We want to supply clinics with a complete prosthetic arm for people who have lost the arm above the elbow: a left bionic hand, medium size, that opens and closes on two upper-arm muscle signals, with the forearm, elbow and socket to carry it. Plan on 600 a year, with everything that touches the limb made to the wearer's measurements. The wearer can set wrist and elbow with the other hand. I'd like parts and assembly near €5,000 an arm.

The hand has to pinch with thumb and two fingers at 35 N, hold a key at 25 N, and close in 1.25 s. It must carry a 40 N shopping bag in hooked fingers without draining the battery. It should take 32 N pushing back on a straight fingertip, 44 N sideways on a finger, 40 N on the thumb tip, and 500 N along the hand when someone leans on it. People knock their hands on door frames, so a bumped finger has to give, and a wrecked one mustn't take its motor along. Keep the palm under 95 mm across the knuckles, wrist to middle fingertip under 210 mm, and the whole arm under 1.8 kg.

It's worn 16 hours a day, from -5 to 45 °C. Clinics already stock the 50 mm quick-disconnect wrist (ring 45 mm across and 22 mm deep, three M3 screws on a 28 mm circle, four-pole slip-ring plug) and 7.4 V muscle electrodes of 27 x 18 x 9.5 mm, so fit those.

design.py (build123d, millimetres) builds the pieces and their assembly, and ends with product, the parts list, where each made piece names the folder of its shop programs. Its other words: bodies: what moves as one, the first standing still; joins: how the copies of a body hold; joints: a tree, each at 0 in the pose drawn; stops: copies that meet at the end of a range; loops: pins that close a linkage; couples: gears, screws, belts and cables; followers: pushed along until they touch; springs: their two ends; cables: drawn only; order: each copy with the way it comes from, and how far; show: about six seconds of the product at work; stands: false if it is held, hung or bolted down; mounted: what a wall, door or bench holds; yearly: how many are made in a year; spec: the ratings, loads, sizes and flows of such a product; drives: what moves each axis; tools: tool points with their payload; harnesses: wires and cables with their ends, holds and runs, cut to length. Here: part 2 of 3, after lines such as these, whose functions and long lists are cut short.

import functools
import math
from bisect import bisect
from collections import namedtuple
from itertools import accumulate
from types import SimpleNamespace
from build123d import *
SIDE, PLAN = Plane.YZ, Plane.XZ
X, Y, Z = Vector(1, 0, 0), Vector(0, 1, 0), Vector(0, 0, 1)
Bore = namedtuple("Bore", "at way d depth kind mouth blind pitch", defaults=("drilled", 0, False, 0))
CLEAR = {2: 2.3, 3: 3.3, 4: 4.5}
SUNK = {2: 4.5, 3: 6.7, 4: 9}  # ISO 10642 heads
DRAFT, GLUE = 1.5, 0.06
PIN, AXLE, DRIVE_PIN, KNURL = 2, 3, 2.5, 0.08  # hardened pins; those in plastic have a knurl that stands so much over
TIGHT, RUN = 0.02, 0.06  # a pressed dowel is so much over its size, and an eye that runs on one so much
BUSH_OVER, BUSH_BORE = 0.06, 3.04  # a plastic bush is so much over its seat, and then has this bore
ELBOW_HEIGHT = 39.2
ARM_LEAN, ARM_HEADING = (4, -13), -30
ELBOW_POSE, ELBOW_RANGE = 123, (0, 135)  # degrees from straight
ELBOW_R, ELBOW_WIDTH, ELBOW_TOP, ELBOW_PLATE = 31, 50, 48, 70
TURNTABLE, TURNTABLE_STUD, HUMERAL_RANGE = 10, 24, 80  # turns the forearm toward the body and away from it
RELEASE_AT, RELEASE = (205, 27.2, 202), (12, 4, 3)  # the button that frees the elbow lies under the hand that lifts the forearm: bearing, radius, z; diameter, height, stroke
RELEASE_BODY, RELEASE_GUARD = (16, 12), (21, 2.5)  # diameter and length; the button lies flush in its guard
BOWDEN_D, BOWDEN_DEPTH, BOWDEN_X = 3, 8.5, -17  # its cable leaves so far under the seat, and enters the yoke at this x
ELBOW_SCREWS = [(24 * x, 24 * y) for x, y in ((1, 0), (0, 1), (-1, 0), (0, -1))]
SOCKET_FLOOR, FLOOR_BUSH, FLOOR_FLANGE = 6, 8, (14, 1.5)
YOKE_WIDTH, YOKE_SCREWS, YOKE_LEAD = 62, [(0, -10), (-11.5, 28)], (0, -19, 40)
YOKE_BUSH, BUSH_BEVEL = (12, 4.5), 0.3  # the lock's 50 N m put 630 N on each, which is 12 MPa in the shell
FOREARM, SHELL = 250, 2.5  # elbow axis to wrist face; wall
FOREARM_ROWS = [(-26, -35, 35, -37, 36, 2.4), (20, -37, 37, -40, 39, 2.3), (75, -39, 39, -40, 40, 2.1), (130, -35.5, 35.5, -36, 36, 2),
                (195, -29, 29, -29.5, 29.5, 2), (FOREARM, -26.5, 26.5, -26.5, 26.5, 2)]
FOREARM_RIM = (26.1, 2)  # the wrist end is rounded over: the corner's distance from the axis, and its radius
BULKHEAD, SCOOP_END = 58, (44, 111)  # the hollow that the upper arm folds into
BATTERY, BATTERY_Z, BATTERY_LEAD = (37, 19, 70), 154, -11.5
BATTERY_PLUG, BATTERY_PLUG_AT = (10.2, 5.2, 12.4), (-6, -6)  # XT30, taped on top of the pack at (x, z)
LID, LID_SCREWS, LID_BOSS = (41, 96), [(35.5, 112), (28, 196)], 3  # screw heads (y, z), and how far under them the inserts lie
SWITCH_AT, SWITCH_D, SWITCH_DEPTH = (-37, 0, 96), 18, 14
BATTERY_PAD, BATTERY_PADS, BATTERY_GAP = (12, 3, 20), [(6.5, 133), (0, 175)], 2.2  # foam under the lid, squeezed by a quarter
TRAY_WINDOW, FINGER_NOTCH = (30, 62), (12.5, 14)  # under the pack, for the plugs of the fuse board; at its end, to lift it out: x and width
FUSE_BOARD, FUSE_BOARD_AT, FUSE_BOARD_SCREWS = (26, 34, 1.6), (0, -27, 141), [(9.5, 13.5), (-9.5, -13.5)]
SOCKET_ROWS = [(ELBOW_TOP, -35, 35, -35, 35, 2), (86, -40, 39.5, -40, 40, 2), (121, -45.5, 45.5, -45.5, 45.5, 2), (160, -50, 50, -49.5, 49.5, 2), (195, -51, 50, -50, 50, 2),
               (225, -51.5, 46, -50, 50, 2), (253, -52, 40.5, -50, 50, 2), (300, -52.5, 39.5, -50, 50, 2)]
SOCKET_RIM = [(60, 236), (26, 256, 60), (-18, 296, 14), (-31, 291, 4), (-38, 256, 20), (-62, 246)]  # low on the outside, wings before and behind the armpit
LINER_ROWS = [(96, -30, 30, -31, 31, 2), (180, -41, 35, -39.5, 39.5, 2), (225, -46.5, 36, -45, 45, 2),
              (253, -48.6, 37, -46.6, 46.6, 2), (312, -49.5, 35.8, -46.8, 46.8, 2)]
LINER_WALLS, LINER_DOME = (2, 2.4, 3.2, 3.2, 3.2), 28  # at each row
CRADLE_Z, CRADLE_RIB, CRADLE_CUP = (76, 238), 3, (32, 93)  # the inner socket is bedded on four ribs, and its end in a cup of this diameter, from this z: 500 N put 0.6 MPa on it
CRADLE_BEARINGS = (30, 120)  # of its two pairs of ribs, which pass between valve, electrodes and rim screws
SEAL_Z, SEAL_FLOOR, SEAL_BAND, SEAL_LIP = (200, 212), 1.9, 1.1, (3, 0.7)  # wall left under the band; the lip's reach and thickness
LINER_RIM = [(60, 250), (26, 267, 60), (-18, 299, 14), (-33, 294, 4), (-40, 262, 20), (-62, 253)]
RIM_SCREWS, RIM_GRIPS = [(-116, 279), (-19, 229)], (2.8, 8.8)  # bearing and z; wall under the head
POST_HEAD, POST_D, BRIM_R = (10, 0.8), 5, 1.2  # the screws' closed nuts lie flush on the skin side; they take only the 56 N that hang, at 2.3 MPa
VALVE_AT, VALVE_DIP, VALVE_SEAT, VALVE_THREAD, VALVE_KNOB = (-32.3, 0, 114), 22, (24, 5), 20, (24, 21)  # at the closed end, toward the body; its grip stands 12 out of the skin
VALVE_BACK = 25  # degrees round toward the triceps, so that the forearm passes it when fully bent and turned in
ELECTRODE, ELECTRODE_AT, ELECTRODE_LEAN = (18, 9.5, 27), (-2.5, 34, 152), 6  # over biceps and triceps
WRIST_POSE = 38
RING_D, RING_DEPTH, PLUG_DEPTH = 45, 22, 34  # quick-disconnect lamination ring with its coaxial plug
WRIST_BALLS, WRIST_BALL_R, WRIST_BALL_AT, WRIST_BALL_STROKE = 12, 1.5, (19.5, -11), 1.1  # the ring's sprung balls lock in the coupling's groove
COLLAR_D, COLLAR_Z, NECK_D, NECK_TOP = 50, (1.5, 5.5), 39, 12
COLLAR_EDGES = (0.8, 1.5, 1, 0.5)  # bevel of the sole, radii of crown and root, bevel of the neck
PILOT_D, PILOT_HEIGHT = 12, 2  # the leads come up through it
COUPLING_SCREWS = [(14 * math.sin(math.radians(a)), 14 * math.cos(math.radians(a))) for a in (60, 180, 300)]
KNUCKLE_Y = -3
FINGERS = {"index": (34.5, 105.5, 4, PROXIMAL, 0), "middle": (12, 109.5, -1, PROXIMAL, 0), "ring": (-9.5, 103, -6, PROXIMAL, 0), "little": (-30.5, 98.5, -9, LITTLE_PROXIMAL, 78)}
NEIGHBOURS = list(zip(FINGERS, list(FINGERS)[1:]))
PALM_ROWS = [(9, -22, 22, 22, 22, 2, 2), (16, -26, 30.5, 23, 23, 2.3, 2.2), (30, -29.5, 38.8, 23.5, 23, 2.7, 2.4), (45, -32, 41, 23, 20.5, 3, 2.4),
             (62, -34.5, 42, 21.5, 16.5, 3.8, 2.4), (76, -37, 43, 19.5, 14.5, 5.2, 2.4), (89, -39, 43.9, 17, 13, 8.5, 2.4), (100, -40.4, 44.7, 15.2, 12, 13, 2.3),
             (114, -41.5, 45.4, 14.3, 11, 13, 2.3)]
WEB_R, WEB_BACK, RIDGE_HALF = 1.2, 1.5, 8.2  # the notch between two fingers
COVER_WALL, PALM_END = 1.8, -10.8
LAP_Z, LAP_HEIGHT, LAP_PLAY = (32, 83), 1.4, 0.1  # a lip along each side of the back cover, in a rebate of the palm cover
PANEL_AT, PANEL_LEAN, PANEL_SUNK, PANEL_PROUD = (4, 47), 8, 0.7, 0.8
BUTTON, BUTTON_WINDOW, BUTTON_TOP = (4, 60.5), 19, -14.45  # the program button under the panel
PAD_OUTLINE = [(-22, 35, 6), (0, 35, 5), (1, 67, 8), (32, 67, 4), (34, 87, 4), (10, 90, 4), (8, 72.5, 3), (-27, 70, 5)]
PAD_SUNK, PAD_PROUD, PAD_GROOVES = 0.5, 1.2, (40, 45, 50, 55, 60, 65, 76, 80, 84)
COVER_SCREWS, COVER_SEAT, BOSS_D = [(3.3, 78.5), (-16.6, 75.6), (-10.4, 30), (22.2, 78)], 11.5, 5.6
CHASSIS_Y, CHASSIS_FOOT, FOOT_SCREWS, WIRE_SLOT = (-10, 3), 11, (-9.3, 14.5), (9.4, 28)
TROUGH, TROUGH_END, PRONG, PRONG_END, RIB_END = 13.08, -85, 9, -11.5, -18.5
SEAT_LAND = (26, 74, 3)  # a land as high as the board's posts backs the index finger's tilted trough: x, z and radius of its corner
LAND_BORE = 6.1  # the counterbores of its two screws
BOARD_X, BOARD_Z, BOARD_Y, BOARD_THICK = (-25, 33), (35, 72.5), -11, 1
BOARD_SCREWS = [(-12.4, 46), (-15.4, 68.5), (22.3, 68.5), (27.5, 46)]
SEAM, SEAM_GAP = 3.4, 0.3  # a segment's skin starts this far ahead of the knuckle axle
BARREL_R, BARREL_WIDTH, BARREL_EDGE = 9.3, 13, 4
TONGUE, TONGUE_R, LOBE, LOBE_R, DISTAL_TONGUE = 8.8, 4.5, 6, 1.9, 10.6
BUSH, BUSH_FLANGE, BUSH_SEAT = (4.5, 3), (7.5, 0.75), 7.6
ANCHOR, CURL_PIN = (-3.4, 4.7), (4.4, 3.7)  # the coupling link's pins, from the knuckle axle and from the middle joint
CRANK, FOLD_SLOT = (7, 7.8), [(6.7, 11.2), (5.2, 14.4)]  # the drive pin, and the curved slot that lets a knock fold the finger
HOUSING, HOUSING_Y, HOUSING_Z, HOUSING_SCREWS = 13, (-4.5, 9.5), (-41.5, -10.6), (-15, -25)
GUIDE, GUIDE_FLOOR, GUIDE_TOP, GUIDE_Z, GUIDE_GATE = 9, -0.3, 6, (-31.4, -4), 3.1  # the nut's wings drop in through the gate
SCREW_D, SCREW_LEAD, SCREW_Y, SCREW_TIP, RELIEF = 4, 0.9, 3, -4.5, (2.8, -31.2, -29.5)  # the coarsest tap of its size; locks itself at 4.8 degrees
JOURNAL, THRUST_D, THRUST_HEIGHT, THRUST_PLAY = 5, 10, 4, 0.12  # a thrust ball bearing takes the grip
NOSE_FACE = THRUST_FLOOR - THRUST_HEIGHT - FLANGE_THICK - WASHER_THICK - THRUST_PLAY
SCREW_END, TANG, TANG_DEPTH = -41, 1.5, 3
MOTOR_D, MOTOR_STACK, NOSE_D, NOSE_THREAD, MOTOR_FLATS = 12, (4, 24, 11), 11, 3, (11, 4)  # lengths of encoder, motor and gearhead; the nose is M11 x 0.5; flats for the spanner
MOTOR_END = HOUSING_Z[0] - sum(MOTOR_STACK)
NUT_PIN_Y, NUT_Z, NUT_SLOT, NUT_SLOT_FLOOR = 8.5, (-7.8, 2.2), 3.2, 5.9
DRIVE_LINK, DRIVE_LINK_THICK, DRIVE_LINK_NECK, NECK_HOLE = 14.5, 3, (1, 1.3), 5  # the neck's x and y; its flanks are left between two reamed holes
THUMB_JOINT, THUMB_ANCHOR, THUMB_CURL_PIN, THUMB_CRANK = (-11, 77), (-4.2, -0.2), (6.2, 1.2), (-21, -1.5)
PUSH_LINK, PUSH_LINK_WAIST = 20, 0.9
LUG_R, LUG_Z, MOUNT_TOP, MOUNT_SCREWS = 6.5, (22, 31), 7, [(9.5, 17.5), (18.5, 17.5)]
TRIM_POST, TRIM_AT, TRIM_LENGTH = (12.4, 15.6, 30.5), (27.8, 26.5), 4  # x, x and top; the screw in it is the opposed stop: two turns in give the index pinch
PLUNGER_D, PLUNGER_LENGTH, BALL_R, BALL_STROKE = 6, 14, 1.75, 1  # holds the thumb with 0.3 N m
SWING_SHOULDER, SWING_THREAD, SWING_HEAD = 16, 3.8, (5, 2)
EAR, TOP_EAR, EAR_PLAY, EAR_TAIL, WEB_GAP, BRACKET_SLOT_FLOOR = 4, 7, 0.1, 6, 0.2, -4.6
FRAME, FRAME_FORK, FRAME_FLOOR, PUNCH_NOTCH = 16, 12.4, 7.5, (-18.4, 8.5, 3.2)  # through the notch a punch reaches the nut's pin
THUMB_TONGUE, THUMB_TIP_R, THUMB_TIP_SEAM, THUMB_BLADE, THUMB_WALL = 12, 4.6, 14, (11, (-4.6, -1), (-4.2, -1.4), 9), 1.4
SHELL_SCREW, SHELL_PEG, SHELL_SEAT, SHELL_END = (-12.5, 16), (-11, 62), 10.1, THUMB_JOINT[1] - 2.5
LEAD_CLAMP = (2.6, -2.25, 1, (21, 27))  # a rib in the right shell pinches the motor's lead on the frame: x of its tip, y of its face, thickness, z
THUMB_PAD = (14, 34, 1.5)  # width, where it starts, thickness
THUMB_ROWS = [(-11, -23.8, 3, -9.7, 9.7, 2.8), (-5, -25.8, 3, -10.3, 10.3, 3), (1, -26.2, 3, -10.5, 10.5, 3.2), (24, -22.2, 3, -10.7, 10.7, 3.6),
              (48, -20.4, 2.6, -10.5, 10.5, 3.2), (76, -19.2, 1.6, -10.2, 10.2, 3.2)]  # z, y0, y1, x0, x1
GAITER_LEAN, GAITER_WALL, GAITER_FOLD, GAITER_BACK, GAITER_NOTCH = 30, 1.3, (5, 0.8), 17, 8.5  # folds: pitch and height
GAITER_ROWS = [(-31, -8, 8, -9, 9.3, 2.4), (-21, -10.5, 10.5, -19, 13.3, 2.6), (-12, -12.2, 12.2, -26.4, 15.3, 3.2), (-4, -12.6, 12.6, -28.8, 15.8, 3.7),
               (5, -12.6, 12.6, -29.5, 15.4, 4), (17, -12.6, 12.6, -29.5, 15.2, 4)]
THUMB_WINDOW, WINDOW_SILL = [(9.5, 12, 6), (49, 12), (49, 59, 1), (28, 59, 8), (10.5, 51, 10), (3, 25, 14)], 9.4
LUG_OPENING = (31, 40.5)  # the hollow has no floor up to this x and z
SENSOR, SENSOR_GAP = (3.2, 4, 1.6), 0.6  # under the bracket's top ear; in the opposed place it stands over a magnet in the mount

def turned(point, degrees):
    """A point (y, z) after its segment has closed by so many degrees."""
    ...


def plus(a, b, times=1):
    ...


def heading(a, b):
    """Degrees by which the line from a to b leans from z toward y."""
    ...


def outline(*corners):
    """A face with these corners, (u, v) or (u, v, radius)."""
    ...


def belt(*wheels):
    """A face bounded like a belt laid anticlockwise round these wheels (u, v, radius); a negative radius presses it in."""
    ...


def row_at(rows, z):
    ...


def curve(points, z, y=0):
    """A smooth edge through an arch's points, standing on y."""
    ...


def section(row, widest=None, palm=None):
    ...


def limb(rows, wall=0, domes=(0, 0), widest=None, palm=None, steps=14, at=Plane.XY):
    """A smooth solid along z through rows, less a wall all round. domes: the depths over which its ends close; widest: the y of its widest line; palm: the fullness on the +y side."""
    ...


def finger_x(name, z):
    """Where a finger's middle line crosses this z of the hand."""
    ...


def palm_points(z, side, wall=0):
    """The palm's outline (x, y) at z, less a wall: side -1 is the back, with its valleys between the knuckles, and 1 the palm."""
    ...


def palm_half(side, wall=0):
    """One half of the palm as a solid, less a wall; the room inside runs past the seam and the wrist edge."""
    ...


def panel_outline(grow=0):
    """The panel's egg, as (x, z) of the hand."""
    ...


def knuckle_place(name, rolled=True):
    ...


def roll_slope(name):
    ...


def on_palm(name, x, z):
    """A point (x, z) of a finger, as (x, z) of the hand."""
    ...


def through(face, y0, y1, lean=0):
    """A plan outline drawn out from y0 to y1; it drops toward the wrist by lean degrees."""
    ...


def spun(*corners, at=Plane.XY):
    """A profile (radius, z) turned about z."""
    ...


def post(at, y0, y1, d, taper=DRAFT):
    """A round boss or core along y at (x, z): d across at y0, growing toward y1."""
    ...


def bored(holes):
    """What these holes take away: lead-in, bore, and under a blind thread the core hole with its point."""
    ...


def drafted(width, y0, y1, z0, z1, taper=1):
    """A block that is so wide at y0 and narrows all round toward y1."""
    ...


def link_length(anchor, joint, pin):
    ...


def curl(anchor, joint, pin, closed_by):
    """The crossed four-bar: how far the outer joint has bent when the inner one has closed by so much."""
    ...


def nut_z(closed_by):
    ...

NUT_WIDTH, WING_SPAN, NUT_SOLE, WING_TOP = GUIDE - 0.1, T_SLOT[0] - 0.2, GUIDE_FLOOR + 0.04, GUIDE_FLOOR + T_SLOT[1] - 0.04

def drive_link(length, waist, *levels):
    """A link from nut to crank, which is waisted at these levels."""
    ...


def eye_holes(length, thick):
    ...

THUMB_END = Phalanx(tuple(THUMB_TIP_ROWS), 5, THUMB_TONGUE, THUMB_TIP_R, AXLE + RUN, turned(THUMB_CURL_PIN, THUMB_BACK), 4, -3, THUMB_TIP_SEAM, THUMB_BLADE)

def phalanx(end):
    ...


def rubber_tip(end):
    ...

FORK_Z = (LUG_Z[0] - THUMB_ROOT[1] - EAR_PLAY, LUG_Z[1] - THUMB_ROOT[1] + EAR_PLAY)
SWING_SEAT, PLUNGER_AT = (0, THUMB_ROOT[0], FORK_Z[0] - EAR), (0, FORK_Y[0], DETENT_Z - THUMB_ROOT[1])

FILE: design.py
def make_push_link():
    return drive_link(PUSH_LINK, PUSH_LINK_WAIST, 4.8, PUSH_LINK - 5)


THUMB_LINK = link_length(THUMB_ANCHOR, THUMB_JOINT, THUMB_CURL_PIN)


def make_thumb_link():
    with BuildPart() as link:  # bowed round axle, frame and motor
        extrude(SIDE * belt((0, 0, 2.1), (3.9, 2.8, -2.3), (-1.2, 11, 5), (-1.2, THUMB_LINK - 6, 5), (0, THUMB_LINK, 2.2), (-1.4, THUMB_LINK - 5.5, -2), (-1.4, 7.5, -2)),
                DRIVE_LINK_THICK / 2, both=True)
        add(bored(eye_holes(THUMB_LINK, DRIVE_LINK_THICK)), mode=Mode.SUBTRACT)
    return link.part


@functools.cache
def thumb_skin(wall=0):
    return limb(THUMB_ROWS, wall, at=Plane((0, 0, 0), Y, Z))


def thumb_shell_sketch(x):
    """The half shell's side outline, which draws in by the draft toward its crown."""
    e = abs(x) * math.tan(math.radians(DRAFT))
    return SIDE.offset(x) * outline((6, 8 + e), (6, SHELL_END - e), (-29, SHELL_END - e), (-29, -12.5 + e), (-10.5 - e, -4.5 + e, 2), (-7.5 - e, 8 + e, 3))


def thumb_shell(*ribs):
    with BuildPart() as shell:
        add(thumb_skin())
        bosses = [Solid.make_cone(d / 2, d / 2 + 0.2, 3, Plane((FRAME / 2, *at), z_dir=X)) for at, d in ((SHELL_SCREW, 6), (SHELL_PEG, 4))]
        add(thumb_skin(THUMB_WALL) - [*bosses, *ribs], mode=Mode.SUBTRACT)
        add(Solid.make_cone(0.95, 1, 1.5, Plane((FRAME / 2 - 1.5, *SHELL_PEG), z_dir=X)))
        loft([thumb_shell_sketch(x) for x in (0.1, 12)], mode=Mode.INTERSECT)
        add(spun((0, -2), (SUNK[2] / 2, -2), (SUNK[2] / 2, 0), (CLEAR[2] / 2, (SUNK[2] - CLEAR[2]) / 2), (CLEAR[2] / 2, 3), (0, 3), at=Plane((SHELL_SEAT, *SHELL_SCREW), z_dir=-X)), mode=Mode.SUBTRACT)
    return shell.part


def make_thumb_shell_right():
    tip, face, thick, (z0, z1) = LEAD_CLAMP
    with BuildPart() as rib:
        extrude(SIDE.offset(tip) * outline((face, z0, 0.3), (face + thick, z0, 0.3), (face + thick, z1, 0.3), (face, z1, 0.3)), FRAME / 2, taper=-1)
    return thumb_shell(rib.part)


def make_thumb_shell_left():
    with BuildPart() as shell:
        add(thumb_shell())
        mirror(about=SIDE, mode=Mode.REPLACE)
    return shell.part


def make_thumb_pad():
    half, z0, z1 = THUMB_PAD[0] / 2, THUMB_PAD[1], SHELL_END - 0.3
    with BuildPart() as pad:
        add(thumb_skin(-THUMB_PAD[2]))
        add(through(outline((-half, z0, 4), (half, z0, 4), (half, z1, 2), (-half, z1, 2)), -6, 8), mode=Mode.INTERSECT)
        add(thumb_skin(-GLUE), mode=Mode.SUBTRACT)
    return pad.part


def make_thumb_distal():
    return phalanx(THUMB_END)


def make_thumb_tip():
    return rubber_tip(THUMB_END)


def gaiter_skin(wall=0):
    """The gaiter's outside with its folds, or its smooth inside."""
    (pitch, height), bottom = GAITER_FOLD, GAITER_ROWS[0][0]
    levels = [(bottom + wall, -3.5), (bottom + wall + 1, -1.5), *((bottom + 4 + k * pitch / 2, height * (k % 2)) for k in range(0, 19, 2 if wall else 1))]
    return Solid.make_loft([section(plus(row_at(GAITER_ROWS, z), (0, -1, 1, -1.15, 1, 0), grow - wall), max(-6, -0.4 * z - 12), 2.1 if z < 0 else 2.1 + z / 14) for z, grow in levels], ruled=True)


def make_thumb_gaiter():
    """Drawn about the thumb's base pivot, with its mouth toward +z."""
    ribs = [Solid.make_box(10, 3, 30, Plane((x, -14.5, -42))) for x in (TONGUE / 2, -TONGUE / 2 - 10)]  # bonded to the bracket
    with BuildPart() as gaiter:
        add(gaiter_skin())
        add(gaiter_skin(GAITER_WALL) - ribs, mode=Mode.SUBTRACT)
        with Locations(Rot(-GAITER_LEAN, 0, 0) * Pos(0, GAITER_BACK, 0)):
            Box(40, 20, 80, align=(Align.CENTER, Align.MIN, Align.CENTER), mode=Mode.SUBTRACT)  # open toward the palm
        extrude(SIDE * outline((-36, 3), (-23, 5, 8), (-9, 14.2, 10), (20, 14.2), (20, 20), (-36, 20)), 15, both=True, mode=Mode.SUBTRACT)
        with Locations(Rot(-GAITER_LEAN, 0, 0) * Pos(SWING_SEAT) * Pos(0, -SWING_HEAD[0] / 2 - 0.3)):
            Box(SWING_HEAD[0] + 0.6, 16, 16, align=(Align.CENTER, Align.MIN, Align.CENTER), mode=Mode.SUBTRACT)  # lets the swing screw in
        with Locations(Rot(-GAITER_LEAN, 0, 0) * Pos(0, GAITER_NOTCH, FORK_Z[0] - 0.5)):
            Box(40, 16, FORK_Z[1] - FORK_Z[0] + TOP_EAR + 0.8, align=(Align.CENTER, Align.MIN, Align.MIN), mode=Mode.SUBTRACT)  # swings over the mount's lug
        with Locations(Rot(-GAITER_LEAN, 0, 0) * Pos(0, -0.5, FORK_Z[0] - 0.5)):
            Box(20, 16, FORK_Z[1] - FORK_Z[0] + 1, align=Align.MIN, mode=Mode.SUBTRACT)  # and over the trim post, where the key goes in
    return gaiter.part


# ---------------------------------------------------------------- Palm
TROUGH_FLOOR, FOOT_Y = KNUCKLE_Y + HOUSING_Y[0], sum(CHASSIS_Y) / 2
HOUSING_SEATS = [(knuckle_place(f) * Plane((0, CHASSIS_Y[0] - KNUCKLE_Y, z), z_dir=-Y).location, 3 * roll_slope(f)) for f in FINGERS for z in HOUSING_SCREWS]  # a head's top, and how deep it lies
CHASSIS_HOLES = [*(Bore(tuple(Plane(seat).offset(deep).origin), -Plane(seat).z_dir, CLEAR[2], TROUGH_FLOOR - CHASSIS_Y[0] + deep, mouth=SUNK[2] + 2 * deep) for seat, deep in HOUSING_SEATS),
                 *(Bore((x, BOARD_Y, z), Y, 2, 4, "tapped", blind=True) for x, z in BOARD_SCREWS),
                 *(Bore((x, CHASSIS_Y[1], z), -Y, CLEAR[2], CHASSIS_Y[1] - CHASSIS_Y[0]) for x, z in COVER_SCREWS),
                 *(Bore((x, CHASSIS_Y[1], z), -Y, 3, 7, "tapped", 3.6, True) for x, z in MOUNT_SCREWS),
                 *(Bore((x, FOOT_Y, CHASSIS_FOOT), Z, 3, 7.5, "tapped", 3.6, True) for x in FOOT_SCREWS)]
LAND_BORE_DEPTH = CHASSIS_Y[0] - BOARD_Y + 0.3
LAND_BORES = [Bore(plus(h.at, h.way, -LAND_BORE_DEPTH), h.way, LAND_BORE, LAND_BORE_DEPTH, "flat") for h in CHASSIS_HOLES[:len(HOUSING_SCREWS)]]


def chassis_plate(troughs, holes):
    """A plate with a trough for each of these fingers' drives, and a prong under each knuckle."""
    back, top = CHASSIS_Y
    prongs = [(*on_palm(f, s * PRONG / 2 + 5 * roll_slope(f), z), r) for f in FINGERS for s, z, r in ((1, RIB_END, 2.2), (1, PRONG_END, 2), (-1, PRONG_END, 2), (-1, RIB_END, 2.2))]
    slot, slot_top = WIRE_SLOT[0] / 2, WIRE_SLOT[1]
    plan = outline((-14, CHASSIS_FOOT, 1), (-slot, CHASSIS_FOOT, 1), (-slot, slot_top, 3.2), (slot, slot_top, 3.2), (slot, CHASSIS_FOOT, 1), (18.5, CHASSIS_FOOT, 2), (24, 15.5, 3),
                   (24, 32, 2.2), (33.5, 32, 3), *prongs[1:-1], (-24.3, 26.5, 3), (-14, 26.5, 2.2))
    with BuildPart() as chassis:
        add(through(plan, back, top))
        for f in troughs:
            left, right = -TROUGH / 2 - 12 * (f == "little"), TROUGH / 2 + 12 * (f == "index")
            add(knuckle_place(f) * through(outline((left, TROUGH_END, 3.2), (right, TROUGH_END, 3.2), (right, 0), (left, 0)), *HOUSING_Y), mode=Mode.SUBTRACT)
        with BuildSketch(PLAN):
            with Locations(on_palm("middle", 0, MOTOR_END - 3.5)):
                RectangleRounded(9, 8, 2.2)  # for the middle finger's lead
        extrude(amount=-back, both=True, mode=Mode.SUBTRACT)
        with BuildSketch(PLAN.offset(-back)):
            with Locations(*BOARD_SCREWS):
                Circle(2.2)
            add(plan & outline(SEAT_LAND, (50, SEAT_LAND[1]), (50, 100), (SEAT_LAND[0], 100)))
        extrude(amount=back - BOARD_Y)
        add(bored(holes), mode=Mode.SUBTRACT)
    return chassis.part


def make_chassis():
    return chassis_plate(FINGERS, CHASSIS_HOLES + LAND_BORES)


FOOT_GROOVE = CHASSIS_Y[1] - CHASSIS_Y[0] + 0.08
WRIST_HOLES = [*(Bore((x, FOOT_Y, COLLAR_Z[0]), Z, CLEAR[3], CHASSIS_FOOT - COLLAR_Z[0], mouth=SUNK[3]) for x in FOOT_SCREWS),
               *(Bore((x, y, COLLAR_Z[0]), Z, 3, NECK_TOP - COLLAR_Z[0], "tapped", 3.6) for x, y in COUPLING_SCREWS)]


def make_wrist_plate():
    bore, collar, neck, (sole, shoulder), (bevel, crown, root, lip) = PILOT_D / 2, COLLAR_D / 2, NECK_D / 2, COLLAR_Z, COLLAR_EDGES
    with BuildPart() as plate:
        revolve(PLAN * outline((bore + 0.3, sole), (collar - bevel, sole), (collar, sole + bevel), (collar, shoulder, crown), (neck, shoulder, root), (neck, NECK_TOP - lip),
                               (neck - lip, NECK_TOP), (bore, NECK_TOP), (bore, sole + 0.3)), Axis.Z)
        with Locations((0, FOOT_Y, CHASSIS_FOOT)):
            Box(COLLAR_D, FOOT_GROOVE, 5, align=(Align.CENTER, Align.CENTER, Align.MIN), mode=Mode.SUBTRACT)
        add(bored(WRIST_HOLES), mode=Mode.SUBTRACT)
    return plate.part


def web(a, b, back=0):
    """The bottom of the notch between two neighbouring fingers."""
    z = min(FINGERS[a][1], FINGERS[b][1]) - WEB_BACK - back
    return (finger_x(a, z) + finger_x(b, z)) / 2, z


def knuckle_line(y):
    """The back cover's plan at y: it ends at each finger's seam, with a notch between, and draws in by the draft."""
    e = -y * math.tan(math.radians(DRAFT))
    end, r, ridge = SEAM - SEAM_GAP - e, WEB_R + e, RIDGE_HALF - e
    corners = [(-50, 0), (55, 0), on_palm("index", 20, end)]
    for a, b in NEIGHBOURS:
        x, z = web(a, b, e)
        corners += [(*on_palm(a, -ridge, end), 0.6), (x + r + 0.1, z, r), (x - r - 0.1, z, r), (*on_palm(b, ridge, end), 0.6)]
    return PLAN.offset(-y) * outline(*corners, on_palm("little", -20, end))


def back_room(wall):
    """All that is hollow under the back cover: the palm's inside, and the sockets of the four barrels."""
    webs = [point for a, b in NEIGHBOURS for point in (on_palm(a, -5.5, -2.5 - wall), web(a, b, wall + 0.6), on_palm(b, 5.5, -2.5 - wall))]
    line = outline((-50, 0), (55, 0), on_palm("index", 20, -2.5 - wall), *webs, on_palm("little", -20, -2.5 - wall))
    return [palm_half(-1, wall) & through(line, 3, -30, DRAFT), *(knuckle_place(f, False) * barrel_socket(0.4 + (COVER_WALL - wall) / 4, roll_slope(f)) for f in FINGERS)]


def barrel_socket(grow, slope):
    """The room of a barrel, which opens straight toward the palm though the barrel's axle has this slope."""
    half, r, edge = BARREL_WIDTH / 2 + grow, (BARREL_R + grow) * math.hypot(1, slope), BARREL_EDGE + grow
    left, right = -half - 2 * slope, half + 5 * slope
    profile, mouth = (PLAN.offset(-y) * outline((left - 0.2 - e, 1), (left - 0.2 - e, 0), (right + 0.2 + e, 0), (right + 0.2 + e, 1), (right + e, r - slope * right + e, edge),
                                                (left - e, r - slope * left + e, edge)) for y, e in ((0, 0), (5, 0.1)))
    flare = Solid.make_loft([profile.outer_wire(), mouth.outer_wire()], ruled=True)
    return Solid.revolve(profile, 180, Axis.X) + [flare, flare.mirror(Plane.XY)]


def seam_lap(play=0):
    """The lips of the back cover, or with play the rebates of the palm cover."""
    z0, z1, near, far = LAP_Z[0] - play, LAP_Z[1] + play, COVER_WALL / 2 + LAP_PLAY + 0.05 - play, COVER_WALL + 0.2 + play
    corners = [(near, -1), (near + 0.05, LAP_HEIGHT + play - 0.3), (near + 0.3, LAP_HEIGHT + play), (far, LAP_HEIGHT + play), (far + 0.05, -1), (far + 0.1, -6), (far - 0.3, -6)]
    rows = [row_at(PALM_ROWS, z0 + (z1 - z0) * k / 8) for k in range(9)]
    return [Solid.make_loft([Wire.make_polygon([(row[side] + inward * x, y, row[0]) for x, y in corners]) for row in rows]) for side, inward in ((1, 1), (2, -1))]


def cheek_relief():
    """Rounds the cover's cheeks, which a finger's skin sweeps round."""
    r = SEAM - SEAM_GAP - 0.1
    side = outline((r + 0.3, PALM_END), (8, PALM_END), (8, 8), (-0.5, 8), (-0.5, r + 0.3), (r - 0.3, r - 0.3, 2.6), (r + 0.3, -0.5))
    return [knuckle_place(f) * Solid.extrude(SIDE.offset(-10.3) * side, X * 20.6) for f in FINGERS]


def make_back_cover():
    room, *sockets = back_room(COVER_WALL)
    with BuildPart() as cover:
        add(palm_half(-1))
        loft([knuckle_line(1), knuckle_line(-26)], ruled=True, mode=Mode.INTERSECT)
        add(room - [post(at, CHASSIS_Y[0], -26, BOSS_D, 1) for at in COVER_SCREWS], mode=Mode.SUBTRACT)
        add(sockets, mode=Mode.SUBTRACT)
        add(cheek_relief(), mode=Mode.SUBTRACT)
        add(seam_lap())
        add(through(panel_outline(0.2), -8, -30) - palm_half(-1, PANEL_SUNK), mode=Mode.SUBTRACT)
        add(post(BUTTON, -26, -12, BUTTON_WINDOW - 0.7), mode=Mode.SUBTRACT)
        for at, deep in zip(COVER_SCREWS, (5, 4.5, 9, 4.5)):
            add([*bored([Bore((at[0], CHASSIS_Y[0], at[1]), -Y, 3, 3)]), post(at, CHASSIS_Y[0] - deep, CHASSIS_Y[0], 2.4)], mode=Mode.SUBTRACT)  # for an M2 insert
    return cover.part


def make_back_panel():
    with BuildPart() as panel:
        add(palm_half(-1, -PANEL_PROUD))
        add(through(panel_outline(), -8, -30), mode=Mode.INTERSECT)
        fillet(panel.faces().filter_by(GeomType.BSPLINE).edges(), PANEL_PROUD)
        add(palm_half(-1, PANEL_SUNK - GLUE) - post(BUTTON, BUTTON_TOP, -26, 3.4, 4), mode=Mode.SUBTRACT)  # leaves the stem over the button
    return panel.part


def palm_line(back=0):
    """The palm cover's plan: it ends where the closed fingers begin."""
    ends = [(*on_palm(f, s * 8.5, PALM_END - back - (1.5 if (f, s) == ("middle", -1) else 0)), 2) for f in FINGERS for s in (1, -1)]
    return outline((-50, 0), (55, 0), on_palm("index", 20, PALM_END - back), *ends[1:-1], on_palm("little", -20, PALM_END - back))


def palm_room(wall):
    return palm_half(1, wall) & through(palm_line(wall), -3, 30, DRAFT)


def drive_gates(grow=0):
    """The notches by which each housing and its nut leave the palm cover; a whole finger with its motor draws out through them."""
    def steps(slope):
        wide, narrow = HOUSING / 2 + 0.3 + grow + GUIDE_TOP * slope, NUT_WIDTH / 2 + 0.5 + grow + (NUT_PIN_Y + 1.5) * slope
        return [(wide + 0.3, 0), (wide, GUIDE_TOP + 1.6 + grow), (narrow + 0.3, GUIDE_TOP + 1.6 + grow), (narrow, NUT_PIN_Y + 4 + grow, 1)]

    return [knuckle_place(f, False) * Solid.extrude(Pos(0, 0, PALM_END - 7) * outline(*steps(0), *((-x, *rest) for x, *rest in steps(roll_slope(f))[::-1])), Z * 10) for f in FINGERS]


def make_palm_cover():
    sole, neck = CHASSIS_Y[1], COVER_SEAT - 1.8
    bosses = [spun((0, sole), (2.4, sole), (2.55, neck - 1.5), (3.4, neck), (3.8, 26), (0, 26), at=Plane((x, 0, z), z_dir=Y)) for x, z in COVER_SCREWS]
    tub = thumb_window(COVER_WALL) - drafted(2 * LUG_OPENING[0], sole, 30, 0, LUG_OPENING[1], DRAFT)
    with BuildPart() as cover:
        add(palm_half(1))
        add(through(palm_line(), -3, 30, DRAFT), mode=Mode.INTERSECT)
        add(palm_room(COVER_WALL) - bosses - tub, mode=Mode.SUBTRACT)
        add(drive_gates(), mode=Mode.SUBTRACT)
        add(seam_lap(LAP_PLAY), mode=Mode.SUBTRACT)
        add(thumb_window(), mode=Mode.SUBTRACT)
        add(through(outline(*PAD_OUTLINE), 5, 30) - palm_half(1, PAD_SUNK), mode=Mode.SUBTRACT)
        for at in COVER_SCREWS:
            add([post(at, COVER_SEAT, 26, 4.2, 1), post(at, COVER_SEAT + 1, 0, CLEAR[2], 0.5)], mode=Mode.SUBTRACT)
    return cover.part


def thumb_window(wall=0):
    """The hollow in which the thumb swings."""
    face = outline(*THUMB_WINDOW)
    more = 2 * wall / face.bounding_box().size.X
    return Solid.make_loft([(PLAN.offset(-y) * face.scale(size + more, about=face.center())).outer_wire() for y, size in ((WINDOW_SILL - wall, 1), (26 + wall, 1.04))], ruled=True)


def make_palm_pad():
    with BuildPart() as pad:
        add(palm_half(1, -PAD_PROUD))
        add(through(outline(*PAD_OUTLINE), 5, 30), mode=Mode.INTERSECT)
        add(palm_half(1, PAD_SUNK - GLUE), mode=Mode.SUBTRACT)
        for z in PAD_GROOVES:
            floor = curve(palm_points(z, 1, -0.5), z - 0.7)
            add(Solid.make_box(100, 30, 1.4, Plane((-50, 0, z - 0.7))) - Solid.extrude(Face(Wire([floor, Edge.make_line(floor @ 1, floor @ 0)])), Z * 1.4), mode=Mode.SUBTRACT)
        add(post(COVER_SCREWS[-1], COVER_SEAT, 26, 4.6), mode=Mode.SUBTRACT)
    return pad.part


def motor_pins(motor):
    """Net, colour and amps of each way of a motor's plug: winding, then encoder; the thumb's also serves its position sensor."""
    m = motor.upper()
    return [(f"{m}_M1", "red", 1), (f"{m}_M2", "black", 1), ("+3V3", "orange", 0.01), ("GND", "brown", 0.01), (f"{m}_A", "yellow", 0.01), (f"{m}_B", "green", 0.01),
            *[("+3V3", "violet", 0.01), ("GND", "grey", 0.01), ("HALL", "white", 0.01)] * (motor == "thumb")]


def make_main_board():
    # drawn flat: its x and y are the hand's x and z, and its parts face the back cover
    (x0, x1), (z0, z1) = BOARD_X, BOARD_Z
    with BuildPart() as board:
        extrude(outline((x0, z0, 1), (x1, z0, 1), (x1, z1, 1), (x0, z1, 1)), BOARD_THICK)
        with Locations(*BOARD_SCREWS):
            Hole(1.1)
    return board.part


# ---------------------------------------------------------------- Arm
@functools.cache
def forearm_skin(wall=0):
    return limb(FOREARM_ROWS, wall, steps=10)


def lid_zone(grow=0):
    half, z0, z1 = LID[0] / 2 + grow, BATTERY_Z - LID[1] / 2 - grow, BATTERY_Z + LID[1] / 2 + grow
    return through(outline((-half, z0, 10), (half, z0, 10), (half, z1, 10), (-half, z1, 10)), 5, 45)


FUSE_BOARD_PLACE = Pos(FUSE_BOARD_AT) * Rot(-90, 0, 0)
FUSE_BOARD_POSTS = [Plane(FUSE_BOARD_PLACE * Pos(*at)) for at in FUSE_BOARD_SCREWS]

RELEASE_SEAT = Plane(Rot(0, 0, RELEASE_AT[0]) * Pos(RELEASE_AT[1], 0, RELEASE_AT[2]) * Rot(0, 90, 0))  # its x points to the elbow


def make_fuse_board():
    with BuildPart() as board:
        with BuildSketch():
            RectangleRounded(*FUSE_BOARD[:2], 1)
        extrude(amount=FUSE_BOARD[2])
        with Locations(*FUSE_BOARD_SCREWS):
            Hole(1.1)
    return board.part


def make_yoke_bush():
    r, high, bevel, bore, mouth = YOKE_BUSH[0] / 2, YOKE_BUSH[1], BUSH_BEVEL, CLEAR[4] / 2, SUNK[4] / 2
    with BuildPart() as bush:
        revolve(PLAN * outline((bore, 0), (r - bevel, 0), (r, bevel), (r, high - bevel), (r - bevel, high), (mouth, high), (bore, high - mouth + bore)), Axis.Z)
    return bush.part


def make_floor_bush():
    r, (flange, thick), bevel, bore = FLOOR_BUSH / 2, FLOOR_FLANGE, BUSH_BEVEL, CLEAR[4] / 2
    with BuildPart() as bush:
        revolve(PLAN * outline((bore, 0), (flange / 2 - bevel, 0), (flange / 2, bevel), (flange / 2, thick), (r, thick), (r, thick + SOCKET_FLOOR - bevel),
                               (r - bevel, thick + SOCKET_FLOOR), (bore, thick + SOCKET_FLOOR)), Axis.Z)
    return bush.part


def make_forearm():
    def zone(*corners):
        return Solid.extrude(SIDE.offset(-45) * outline(*corners), X * 90)

    ring_seat, (wide, deep, long) = FOREARM - RING_DEPTH, BATTERY
    with BuildPart() as fittings:  # what stands inside the shell
        with Locations((0, -2.3, BATTERY_Z)):
            Box(wide + 5.6, 45, long + 4.6, align=(Align.CENTER, Align.MIN, Align.CENTER))
        for y, z in LID_SCREWS:
            with Locations((0, y - LID_BOSS - 8, z)):
                Box(10, 20, 15, align=(Align.CENTER, Align.MIN, Align.CENTER))
        add([Solid.make_cylinder(2.8, 10, seat.offset(-10)) for seat in FUSE_BOARD_POSTS])
        for s in (1, -1):
            extrude(SIDE.offset(s * YOKE_WIDTH / 2) * belt((0, 0, 20), (*YOKE_SCREWS[1], 10)), 10 * s)
        add(Solid.make_cylinder(SWITCH_D / 2 + 4, 10, Plane(plus(SWITCH_AT, (4, 0, 0)), z_dir=-X)))
        add(Solid.make_cylinder(RELEASE_GUARD[0] / 2 + 2, 10, RELEASE_SEAT.offset(-5)))
    with BuildPart() as forearm:
        add(forearm_skin())
        add(zone((-45, -6), (0, -25, 20), (22, -16, 12), (3, BULKHEAD, 8), SCOOP_END, (SCOOP_END[0], 260), (-45, 260)), mode=Mode.INTERSECT)
        add(spun((0, -40), (70, -40), (70, FOREARM / 2), (FOREARM_RIM[0], FOREARM, FOREARM_RIM[1]), (0, FOREARM)), mode=Mode.INTERSECT)
        rooms = [zone((-45, -30), (45, -30), (45, BULKHEAD), (-45, BULKHEAD)),
                 zone((-45, BULKHEAD + SHELL), (1, BULKHEAD + SHELL), plus(SCOOP_END, (0, 2 * SHELL)), (SCOOP_END[0], ring_seat - 3), (-45, ring_seat - 3))]
        add([(forearm_skin(SHELL) & room) - fittings.part for room in rooms], mode=Mode.SUBTRACT)
        with Locations((0, 0, BULKHEAD - 8)):
            Box(YOKE_WIDTH, 30, 90, align=(Align.CENTER, Align.MIN, Align.MAX), mode=Mode.SUBTRACT)  # slides over the yoke
        seat = RING_D / 2 + 0.1
        add(spun((0, ring_seat - 4), (seat - 3, ring_seat - 4), (seat - 3, ring_seat), (seat, ring_seat), (seat, FOREARM - 0.6), (seat + 0.6, FOREARM), (0, FOREARM)), mode=Mode.SUBTRACT)
        add(lid_zone(0.3) - forearm_skin(SHELL + 0.4), mode=Mode.SUBTRACT)
        with Locations((0, 0, BATTERY_Z)):
            Box(wide + 0.6, 45, long + 0.6, align=(Align.CENTER, Align.MIN, Align.CENTER), mode=Mode.SUBTRACT)
        with Locations((BATTERY_LEAD, 5, BATTERY_Z - long / 2)):
            Box(10, 40, 8, align=(Align.CENTER, Align.MIN, Align.CENTER), mode=Mode.SUBTRACT)  # for the battery's lead
        with Locations((FINGER_NOTCH[0], 5, BATTERY_Z - long / 2)):
            Box(FINGER_NOTCH[1], 40, 8, align=(Align.CENTER, Align.MIN, Align.CENTER), mode=Mode.SUBTRACT)
        with BuildSketch(PLAN):
            with Locations((0, BATTERY_Z)):
                RectangleRounded(*TRAY_WINDOW, 2)
        extrude(amount=3, mode=Mode.SUBTRACT)
        add(bored(Bore(seat.origin, -Y, 3, 3.2) for seat in FUSE_BOARD_POSTS), mode=Mode.SUBTRACT)
        for y, z in LID_SCREWS:
            add(bored([Bore((0, y - LID_BOSS, z), -Y, 4, 9), Bore((0, y - LID_BOSS, z), Y, 8.6, 6)]), mode=Mode.SUBTRACT)
        for s, at in ((s, at) for s in (1, -1) for at in YOKE_SCREWS):
            add(bored([Bore((s * YOKE_WIDTH / 2, *at), X * s, YOKE_BUSH[0] + 0.2, 10)]), mode=Mode.SUBTRACT)
        add(bored([Bore(RELEASE_SEAT.origin, -RELEASE_SEAT.z_dir, RELEASE_BODY[0] + 0.2, 6), Bore(RELEASE_SEAT.origin, RELEASE_SEAT.z_dir, RELEASE_GUARD[0] + 0.6, 4),
                   Bore((BOWDEN_X, YOKE_LEAD[1], BULKHEAD - 1), Z, 2 * BOWDEN_D, 5)]), mode=Mode.SUBTRACT)
        add(bored([Bore((*YOKE_LEAD[:2], BULKHEAD - 1), Z, 16, 5), Bore(SWITCH_AT, X, SWITCH_D + 0.2, 6), Bore(SWITCH_AT, -X, SWITCH_D + 4.6, 4)]), mode=Mode.SUBTRACT)
    return forearm.part


def make_battery_lid():
    wide, _, long = BATTERY_PAD
    lands = [Solid.make_box(wide, 20, long, Plane((x - wide / 2, BATTERY[1] + BATTERY_GAP, z - long / 2))) for x, z in BATTERY_PADS]
    with BuildPart() as lid:
        add(forearm_skin() & lid_zone())
        add(forearm_skin(SHELL + 0.1) - lands - bored(Bore((0, y - LID_BOSS, z), Y, 8, 6) for y, z in LID_SCREWS), mode=Mode.SUBTRACT)
        for y, z in LID_SCREWS:
            add(bored([Bore((0, y, z), -Y, CLEAR[3] + 0.1, 5, mouth=SUNK[3]), Bore((0, y, z), Y, SUNK[3] + 0.3, 4)]), mode=Mode.SUBTRACT)
    return lid.part


def on_liner(bearing, z):
    _, x0, x1, _, half, _ = row_at(LINER_ROWS, z)
    y = math.sin(math.radians(bearing)) * half
    return Vector((x0 + x1) / 2 + math.cos(math.radians(bearing)) * ((x1 - x0) / 2 - abs(y) * math.tan(math.radians(DRAFT))), y, z)


def liner_plane(bearing, z):
    """On the outside of the inner socket, facing out."""
    return Plane(on_liner(bearing, z), z_dir=(on_liner(bearing + 1, z) - on_liner(bearing - 1, z)).cross(on_liner(bearing, z + 1) - on_liner(bearing, z - 1)))


LINER_SEATS = [liner_plane(*screw) for screw in RIM_SCREWS]
RIM_SEATS = [seat.offset(grip) for seat, grip in zip(LINER_SEATS, RIM_GRIPS)]
POST_SEATS = [seat.offset(POST_HEAD[1] - LINER_WALLS[-1]) for seat in LINER_SEATS]
VALVE = Plane(Rot(0, 0, -VALVE_BACK) * Plane(VALVE_AT, z_dir=-X.rotate(Axis.Y, -VALVE_DIP)).location)


def below(rim):
    return through(outline((rim[-1][0], 0), (rim[0][0], 0), *rim), -60, 60)


def liner_skin(wall=0):
    return limb(LINER_ROWS, wall, domes=(LINER_DOME, 0), steps=36)


def liner_room():
    """The wall thickens toward the brim, for the seal's groove and the posts."""
    rows = [plus(row, (0, 1, -1, 1, -1, 0), wall - LINER_WALLS[0]) for row, wall in zip(LINER_ROWS, LINER_WALLS)]
    return limb(rows, LINER_WALLS[0], domes=(LINER_DOME, 0), steps=36)


def liner_slice(*levels):
    """A slice of the inner socket through levels (z, how far inside its skin)."""
    return Solid.make_loft([section(plus(row_at(LINER_ROWS, z), (0, 1, -1, 1, -1, 0), inside)) for z, inside in levels], ruled=True)


def make_outer_socket():
    with BuildPart() as cradle:
        with Locations(*(Pos(0, 0, CRADLE_Z[0]) * Rot(0, 0, a) for a in CRADLE_BEARINGS)):
            Box(120, CRADLE_RIB, CRADLE_Z[1] - CRADLE_Z[0], align=(Align.CENTER, Align.CENTER, Align.MIN))
        add(Solid.make_cylinder(CRADLE_CUP[0] / 2, 20, Plane.XY.offset(CRADLE_CUP[1])))
        add(liner_skin(-0.04), mode=Mode.SUBTRACT)
    with BuildPart() as socket:
        add(limb(SOCKET_ROWS))
        add(below(SOCKET_RIM), mode=Mode.INTERSECT)
        add(limb(SOCKET_ROWS, SHELL) - Solid.make_cylinder(45, ELBOW_TOP + SOCKET_FLOOR) - cradle.part, mode=Mode.SUBTRACT)
        add(bored([Bore((0, 0, ELBOW_TOP), Z, 30.4, SOCKET_FLOOR, mouth=32),
                   *(Bore((*at, ELBOW_TOP + SOCKET_FLOOR), -Z, FLOOR_BUSH + 0.2, SOCKET_FLOOR, mouth=FLOOR_BUSH + 0.8) for at in ELBOW_SCREWS)]), mode=Mode.SUBTRACT)
        for seat, grip in zip(RIM_SEATS, RIM_GRIPS):
            add(Solid.make_cone(5.5, 4, grip, seat.offset(-grip)))
            add(bored([Bore(seat.origin, -seat.z_dir, POST_D + 0.2, 12), Bore(seat.origin, seat.z_dir, 8.4, 4)]), mode=Mode.SUBTRACT)
        add(Solid.make_cylinder(VALVE_KNOB[0] / 2 + 4, 25, VALVE), mode=Mode.SUBTRACT)
    return socket.part


ELECTRODE_PLACES = [Pos(ELECTRODE_AT[0], 0, ELECTRODE_AT[2]) * Rot(0, 0, a) * Pos(0, ELECTRODE_AT[1], 0) * Rot(-ELECTRODE_LEAN, 0, 0) for a in (0, 180)]


def make_inner_socket():
    # It hangs on the arm by suction: 56 N over the 48 cm2 inside its seal take 12 kPa. The limb is drawn in through the open valve seat.
    wide, thick, long = ELECTRODE
    with BuildPart() as liner:
        add(liner_skin())
        add(below(LINER_RIM), mode=Mode.INTERSECT)
        with Locations(*ELECTRODE_PLACES):
            Box(wide + 4.4, 11, long + 4.4)
        add(Solid.make_cylinder(VALVE_SEAT[0] / 2 + 2.2, 12, VALVE.offset(-12)))
        add(liner_room(), mode=Mode.SUBTRACT)
        skins = liner.faces().filter_by(GeomType.BSPLINE)
        brim = (liner.faces() - skins).filter_by_position(Axis.Z, RIM_SCREWS[1][1], LINER_ROWS[-1][0])
        fillet((brim.edges() & skins.edges()).sort_by(Axis.Y), BRIM_R)
        add(liner_slice(*((z, SEAL_FLOOR) for z in SEAL_Z)), mode=Mode.SUBTRACT)
        with Locations(*ELECTRODE_PLACES):
            Box(wide + 0.2, 24, long + 0.2, mode=Mode.SUBTRACT)
        add(Solid.make_cylinder(VALVE_SEAT[0] / 2 + 0.1, 14, VALVE.offset(-14)), mode=Mode.SUBTRACT)
        for seat in POST_SEATS:
            add(bored([Bore(seat.origin, seat.z_dir, POST_D + 0.2, 4), Bore(seat.origin, -seat.z_dir, POST_HEAD[0] + 0.2, 4)]), mode=Mode.SUBTRACT)
    return liner.part


# ---------------------------------------------------------------- Bought parts
def round_part(*profile):
    with BuildPart() as part:
        revolve(PLAN * outline(*profile), Axis.Z)
    return part.part


def make_dowel(d, length, over=TIGHT):
    """Centred on its origin."""
    r, h, c = (d + over) / 2, length / 2, d / 10
    return round_part((0, -h), (r - c, -h), (r, c - h), (r, h - c), (r - c, h), (0, h))


def make_knurled_pin(length):
    r, h, crest = PIN / 2, length / 2, (PIN + KNURL) / 2
    return round_part((0, -h), (r - 0.2, -h), (r, 0.2 - h), (r, 0.65 * h), (crest, 0.7 * h), (crest, h - 0.1), (r - 0.1, h), (0, h))


def make_swing_screw():
    r, (head, high), tip = AXLE / 2 - 0.01, SWING_HEAD, -SWING_SHOULDER - SWING_THREAD
    with BuildPart() as screw:
        add(round_part((0, tip), (0.8, tip), (1, tip + 0.2), (1, -SWING_SHOULDER), (r - 0.2, -SWING_SHOULDER), (r, 0.2 - SWING_SHOULDER), (r, 0), (head / 2, 0), (head / 2, high, 0.2), (0, high)))
        with BuildSketch(Plane.XY.offset(high)):
            RegularPolygon(1, 6, major_radius=False)
        extrude(amount=-1.2, mode=Mode.SUBTRACT)
    return screw.part


def make_ring(bore, outside, z0, z1):
    return round_part((bore / 2, z0), (outside / 2, z0), (outside / 2, z1), (bore / 2, z1))


def make_knuckle_bush():
    bore, r, (flange, thick) = BUSH_BORE / 2, (BUSH[0] + BUSH_OVER) / 2, BUSH_FLANGE
    return round_part((bore, thick - BUSH[1]), (r - 0.2, thick - BUSH[1]), (r, thick - BUSH[1] + 0.3), (r, 0), (flange / 2, 0), (flange / 2, thick), (bore + 0.2, thick), (bore, thick - 0.2))


def make_trim_screw():
    with BuildPart() as screw:
        add(round_part((0, -TRIM_LENGTH), (1.15, -TRIM_LENGTH), (1.5, 0.35 - TRIM_LENGTH), (1.5, 0), (0, 0)))
        with BuildSketch():
            RegularPolygon(0.75, 6, major_radius=False)
        extrude(amount=-1.5, mode=Mode.SUBTRACT)
    return screw.part


def make_screw(standard, d, length):
    r = d / 2
    head = {"ISO10642": [(r, r - 1.12 * d), (1.12 * d, 0)], "ISO4762": [(r, 0), (0.95 * d, 0), (0.95 * d, d, 0.2)],
            "ISO7045": [(r, 0), (d, 0), (d, 0.8 * d, 0.45 * d)], "ISO7380": [(r, 0), (0.95 * d, 0), (0.95 * d, 0.2 * d, 0.8), (0.4 * d, 0.55 * d)]}[standard]
    with BuildPart() as screw:
        revolve(PLAN * outline((0, -length), (0.76 * r, -length), (r, 0.12 * d - length), *head, (0, head[-1][1])), Axis.Z)
        with BuildSketch(Plane.XY.offset(head[-1][1])):
            RegularPolygon(0.32 * d, 6, major_radius=False)
        extrude(amount=-0.4 * d, mode=Mode.SUBTRACT)
    return screw.part


def make_finger_motor():
    """Encoder cap, motor and gearhead. Its shoulder seats on the housing, and its hollow nose then shuts the screw's bearings in."""
    r, shoulder, thread, core, (across, long) = MOTOR_D / 2, HOUSING_Z[0], HOUSING_Z[0] + NOSE_THREAD - 0.4, THRUST_D / 2 - 0.05, MOTOR_FLATS
    seams = [(r - 0.2 * (k == 0), MOTOR_END + z + 0.2 * k) for z in accumulate(MOTOR_STACK[:2]) for k in (-1, 0, 1)]
    with BuildPart() as motor:
        add(round_part((0, MOTOR_END), (r - 0.4, MOTOR_END), (r, MOTOR_END + 0.4), *seams, (r, shoulder), (NOSE_D / 2, shoulder), (NOSE_D / 2, thread), (core, thread), (core, NOSE_FACE),
                       (JOURNAL / 2 + 0.3, NOSE_FACE), (JOURNAL / 2 + 0.3, shoulder), (1.52, shoulder), (1.52, SCREW_END - 8), (0, SCREW_END - 8)))
        with Locations(*((0, s * (across / 2 + 1), shoulder - 5) for s in (1, -1))):
            Box(MOTOR_D, 2, long, mode=Mode.SUBTRACT)
    return motor.part


def make_finger_motor_shaft():
    with BuildPart() as shaft:
        add(Solid.make_cylinder(1.5, 7.45 + TANG_DEPTH, Plane.XY.offset(SCREW_END - 7.95)))
        with Locations(*((s * (TANG / 2 + 0.98), 0, SCREW_END + 2.5) for s in (1, -1))):
            Box(2, 4, 6, mode=Mode.SUBTRACT)
    return shaft.part


def make_detent_plunger():
    r, end, mouth, bore = PLUNGER_D / 2, -PLUNGER_LENGTH, BALL_R - 0.04, BALL_R + 0.05
    with BuildPart() as plunger:
        add(round_part((0, end), (r - 0.4, end), (r, end + 0.4), (r, -0.4), (r - 0.4, 0), (mouth, 0), (mouth, -0.18), (bore, -0.18), (bore, 0.6 * end), (0, 0.6 * end)))
        with Locations((0, 0, end)):
            Box(2 * PLUNGER_D, 0.8, 1.8, mode=Mode.SUBTRACT)
    return plunger.part


def make_detent_ball():
    with BuildPart() as ball:
        with Locations((0, 0, BALL_STROKE - BALL_R)):
            Sphere(BALL_R)
    return ball.part


def make_thumb_sensor():
    with BuildPart() as sensor:
        Box(*SENSOR, align=(Align.CENTER, Align.CENTER, Align.MAX))
        chamfer(sensor.edges().filter_by(Axis.X).group_by(Axis.Z)[0], 0.5)
    return sensor.part


def make_wrist_coupling():
    face, pilot = COLLAR_Z[0], PILOT_D / 2 - 0.02
    with BuildPart() as coupling:
        add(round_part((0, -5), (2.05, -5), (2.05, -17), (18, -17), (19, -16), (19, 0.1), (23.5, 0.1), (23.5, face), (pilot, face), (pilot, face + PILOT_HEIGHT), (0, face + PILOT_HEIGHT)))
        with Locations((0, 0, WRIST_BALL_AT[1])):
            Torus(WRIST_BALL_AT[0], WRIST_BALL_R + 0.03, mode=Mode.SUBTRACT)
        for at in COUPLING_SCREWS:
            add(bored([Bore((*at, face - 4), Z, CLEAR[3], 4, mouth=SUNK[3]), Bore((*at, face - 4), -Z, SUNK[3] + 0.2, 15)]), mode=Mode.SUBTRACT)
    return coupling.part


BALL_PLACES = [Rot(0, 0, 360 * k / WRIST_BALLS) * Pos(WRIST_BALL_AT[0], 0, WRIST_BALL_AT[1]) for k in range(WRIST_BALLS)]


def make_lamination_ring():
    r = RING_D / 2
    with BuildPart() as ring:
        add(round_part((0, -PLUG_DEPTH), (11, -PLUG_DEPTH), (11, -RING_DEPTH), (r - 0.5, -RING_DEPTH), (r, 0.5 - RING_DEPTH), (r, 0), (19.5, 0), (19.05, -0.5),
                       (19.05, -17.1), (2, -17.1), (2, -5.5), (0, -5.5)))
        with Locations(*BALL_PLACES):
            Cylinder(WRIST_BALL_R + 0.03, 2 * (WRIST_BALL_R + WRIST_BALL_STROKE), rotation=(0, 90, 0), mode=Mode.SUBTRACT)
    return ring.part


def make_wrist_ball():
    with BuildPart() as ball:
        Sphere(WRIST_BALL_R)
    return ball.part


def make_battery():
    with BuildPart() as battery:
        Box(*BATTERY, align=(Align.CENTER, Align.MIN, Align.CENTER))
        fillet(battery.edges().filter_by(Axis.Z), 3)
        with Locations((BATTERY_PLUG_AT[0], BATTERY[1], BATTERY_PLUG_AT[1])):
            Box(*BATTERY_PLUG, align=(Align.CENTER, Align.MIN, Align.MIN))
    return battery.part


def make_power_switch():
    r = SWITCH_D / 2
    with BuildPart() as switch:
        add(round_part((0, -SWITCH_DEPTH), (r, -SWITCH_DEPTH), (r, 0), (r + 2, 0), (r + 2, 2, 1), (0, 2)))
        with Locations((0, 4, 2)):
            Box(9, 5, 3)
        with Locations((0, -4, 2)):
            Hole(2.8, 9)  # charging socket
    return switch.part


def make_electrode():
    with BuildPart() as electrode:
        Box(*ELECTRODE, align=(Align.CENTER, Align.MIN, Align.CENTER))
        fillet(electrode.edges().filter_by(Axis.Y), 1.5)
        with Locations(*((0, 0, z) for z in (-9, 0, 9))):
            Box(12, 1.6, 4.5)  # three skin contacts
    return electrode.part


def make_battery_pad():
    with BuildPart() as pad:
        Box(*BATTERY_PAD, align=(Align.CENTER, Align.MAX, Align.CENTER))
    return pad.part


def make_socket_seal():
    """Its lip points to the brim, so that the outside air presses it on the skin; the posts lie outside the vacuum."""
    (z0, z1), face, (reach, thick) = SEAL_Z, SEAL_FLOOR + SEAL_BAND, SEAL_LIP
    root = z0 + (z1 - z0) * (thick + 0.5) / reach
    with BuildPart() as seal:
        add(liner_slice((z0, SEAL_FLOOR), (z1, SEAL_FLOOR)))
        add(liner_slice((z0, face), (z1, face + reach)), mode=Mode.SUBTRACT)
        add(liner_slice((root, face), (z1, face)) - liner_slice((root, face + 0.5), (z1, face + reach - thick)), mode=Mode.SUBTRACT)
    return seal.part


def make_socket_post(high):
    (head, thick), barrel = POST_HEAD, POST_D
    return round_part((0, -thick), (head / 2, -thick, 0.5), (head / 2, 0), (barrel / 2, 0), (barrel / 2, high - 0.3), (barrel / 2 - 0.2, high), (2, high), (2, -0.5), (0, -0.5))


def make_valve_seat():
    r, bore, long = VALVE_SEAT[0] / 2, VALVE_THREAD / 2, VALVE_SEAT[1]
    return round_part((bore, -long), (r, -long, 0.8), (r, 0), (r + 1.5, 0), (r + 1.5, 1), (bore, 1))


def make_socket_valve():
    r, knob, high = VALVE_THREAD / 2, VALVE_KNOB[0] / 2, VALVE_KNOB[1]
    with BuildPart() as valve:
        add(round_part((0, 0.5 - VALVE_SEAT[1]), (r, 0.5 - VALVE_SEAT[1], 0.5), (r, 1), (knob, 1), (knob, 1 + high, 1.5), (4, 1 + high), (4, 2.5 + high, 1), (0, 2.5 + high)))
        with Locations((0, 0, 3)), PolarLocations(knob + 1.5, 10):
            Cylinder(2.5, high, align=(Align.CENTER, Align.CENTER, Align.MIN), mode=Mode.SUBTRACT)
    return valve.part


def make_elbow_turntable():
    sole, bore = ELBOW_TOP - TURNTABLE, TURNTABLE_STUD / 2 + 0.03
    with BuildPart() as turntable:
        add(round_part((0, ELBOW_TOP - 1), (bore, ELBOW_TOP - 1), (bore, sole), (ELBOW_PLATE / 2, sole, 3), (ELBOW_PLATE / 2, ELBOW_TOP), (15, ELBOW_TOP), (15, ELBOW_TOP + 4), (0, ELBOW_TOP + 4)))
        add(bored(Bore((*at, ELBOW_TOP), -Z, 4, 9) for at in ELBOW_SCREWS), mode=Mode.SUBTRACT)
    return turntable.part


def make_elbow_housing():
    with BuildPart() as elbow:
        Sphere(ELBOW_R)
        add(Solid.make_cone(25, 31, ELBOW_TOP - TURNTABLE - 12, Plane.XY.offset(12)))
        Box(ELBOW_WIDTH, 100, 100, mode=Mode.INTERSECT)
        add(Solid.make_cylinder(TURNTABLE_STUD / 2, ELBOW_TOP - 2))
        add(bored([Bore((40, 0, 0), -X, 12.1, 80)]), mode=Mode.SUBTRACT)
    return elbow.part


def make_release_housing():
    (body, deep), (guard, high), (button, *depths) = RELEASE_BODY, RELEASE_GUARD, RELEASE
    with BuildPart() as housing:
        add(round_part((0, -deep), (body / 2 - 0.5, -deep), (body / 2, 0.5 - deep), (body / 2, 0), (guard / 2, 0), (guard / 2, high, 2), (button / 2, high),
                       (button / 2, high - sum(depths)), (0, high - sum(depths))))
        add(bored([Bore((body / 2, 0, -BOWDEN_DEPTH), -X, BOWDEN_D + 0.1, 4)]), mode=Mode.SUBTRACT)
    return housing.part


def make_elbow_button():
    r, high = RELEASE[0] / 2 - 0.04, RELEASE[1]
    return round_part((0, -high), (r, -high), (r, 0, 0.6), (0, 0))


def make_elbow_yoke():
    _, y, z = YOKE_LEAD
    with BuildPart() as yoke:
        extrude(SIDE * belt((0, 0, 15), (y + 6, z, 0), (y - 4, z, 0)), YOKE_WIDTH / 2, both=True)
        with Locations((0, 0, z - 6)):
            Box(ELBOW_WIDTH + 0.2, 80, 80, align=(Align.CENTER, Align.CENTER, Align.MAX), mode=Mode.SUBTRACT)
        add(forearm_skin(SHELL + 0.3), mode=Mode.INTERSECT)
        Cylinder(6, YOKE_WIDTH - 2, rotation=(0, 90, 0))
        add(bored(Bore((s * YOKE_WIDTH / 2, *at), X * -s, 4, 6) for s in (1, -1) for at in YOKE_SCREWS), mode=Mode.SUBTRACT)
        add(bored([Bore((BOWDEN_X, y, z), -Z, BOWDEN_D + 0.1, 4)]), mode=Mode.SUBTRACT)
    return yoke.part


# ---------------------------------------------------------------- Where everything stands
UPPER = Pos(0, 0, ELBOW_HEIGHT) * Rot(*ARM_LEAN, 0) * Rot(0, 0, ARM_HEADING)
FORE = UPPER * Rot(180 - ELBOW_POSE, 0, 0)
HAND = FORE * Pos(0, 0, FOREARM) * Rot(0, 0, WRIST_POSE)
BOARD = HAND * Pos(0, BOARD_Y, 0) * Rot(90, 0, 0)
CROSS = Rot(0, 90, 0)


def pinned(at, degrees):
    """On a pin at (y, z), closed by so many degrees."""
    return Pos(0, *at) * Rot(-degrees, 0, 0)


def facing(at, out):
    return Plane(at, z_dir=out).location


def finger_places(name):
    length, pose = FINGERS[name][3:]
    base, bend, nut_pin = HAND * knuckle_place(name), curl(ANCHOR, (0, length), CURL_PIN, pose), (NUT_PIN_Y, nut_z(pose))
    near = base * pinned((0, 0), pose)
    return SimpleNamespace(name=name, length=length, pose=pose, bend=bend, base=base, near=near, far=near * pinned((0, length), bend), screw=base * Pos(0, SCREW_Y),
                           nut=base * Pos(0, 0, nut_pin[1]), pull=base * pinned(nut_pin, heading(nut_pin, turned(CRANK, pose))),
                           link=base * pinned(ANCHOR, heading(ANCHOR, turned(plus((0, length), turned(CURL_PIN, bend)), pose))))
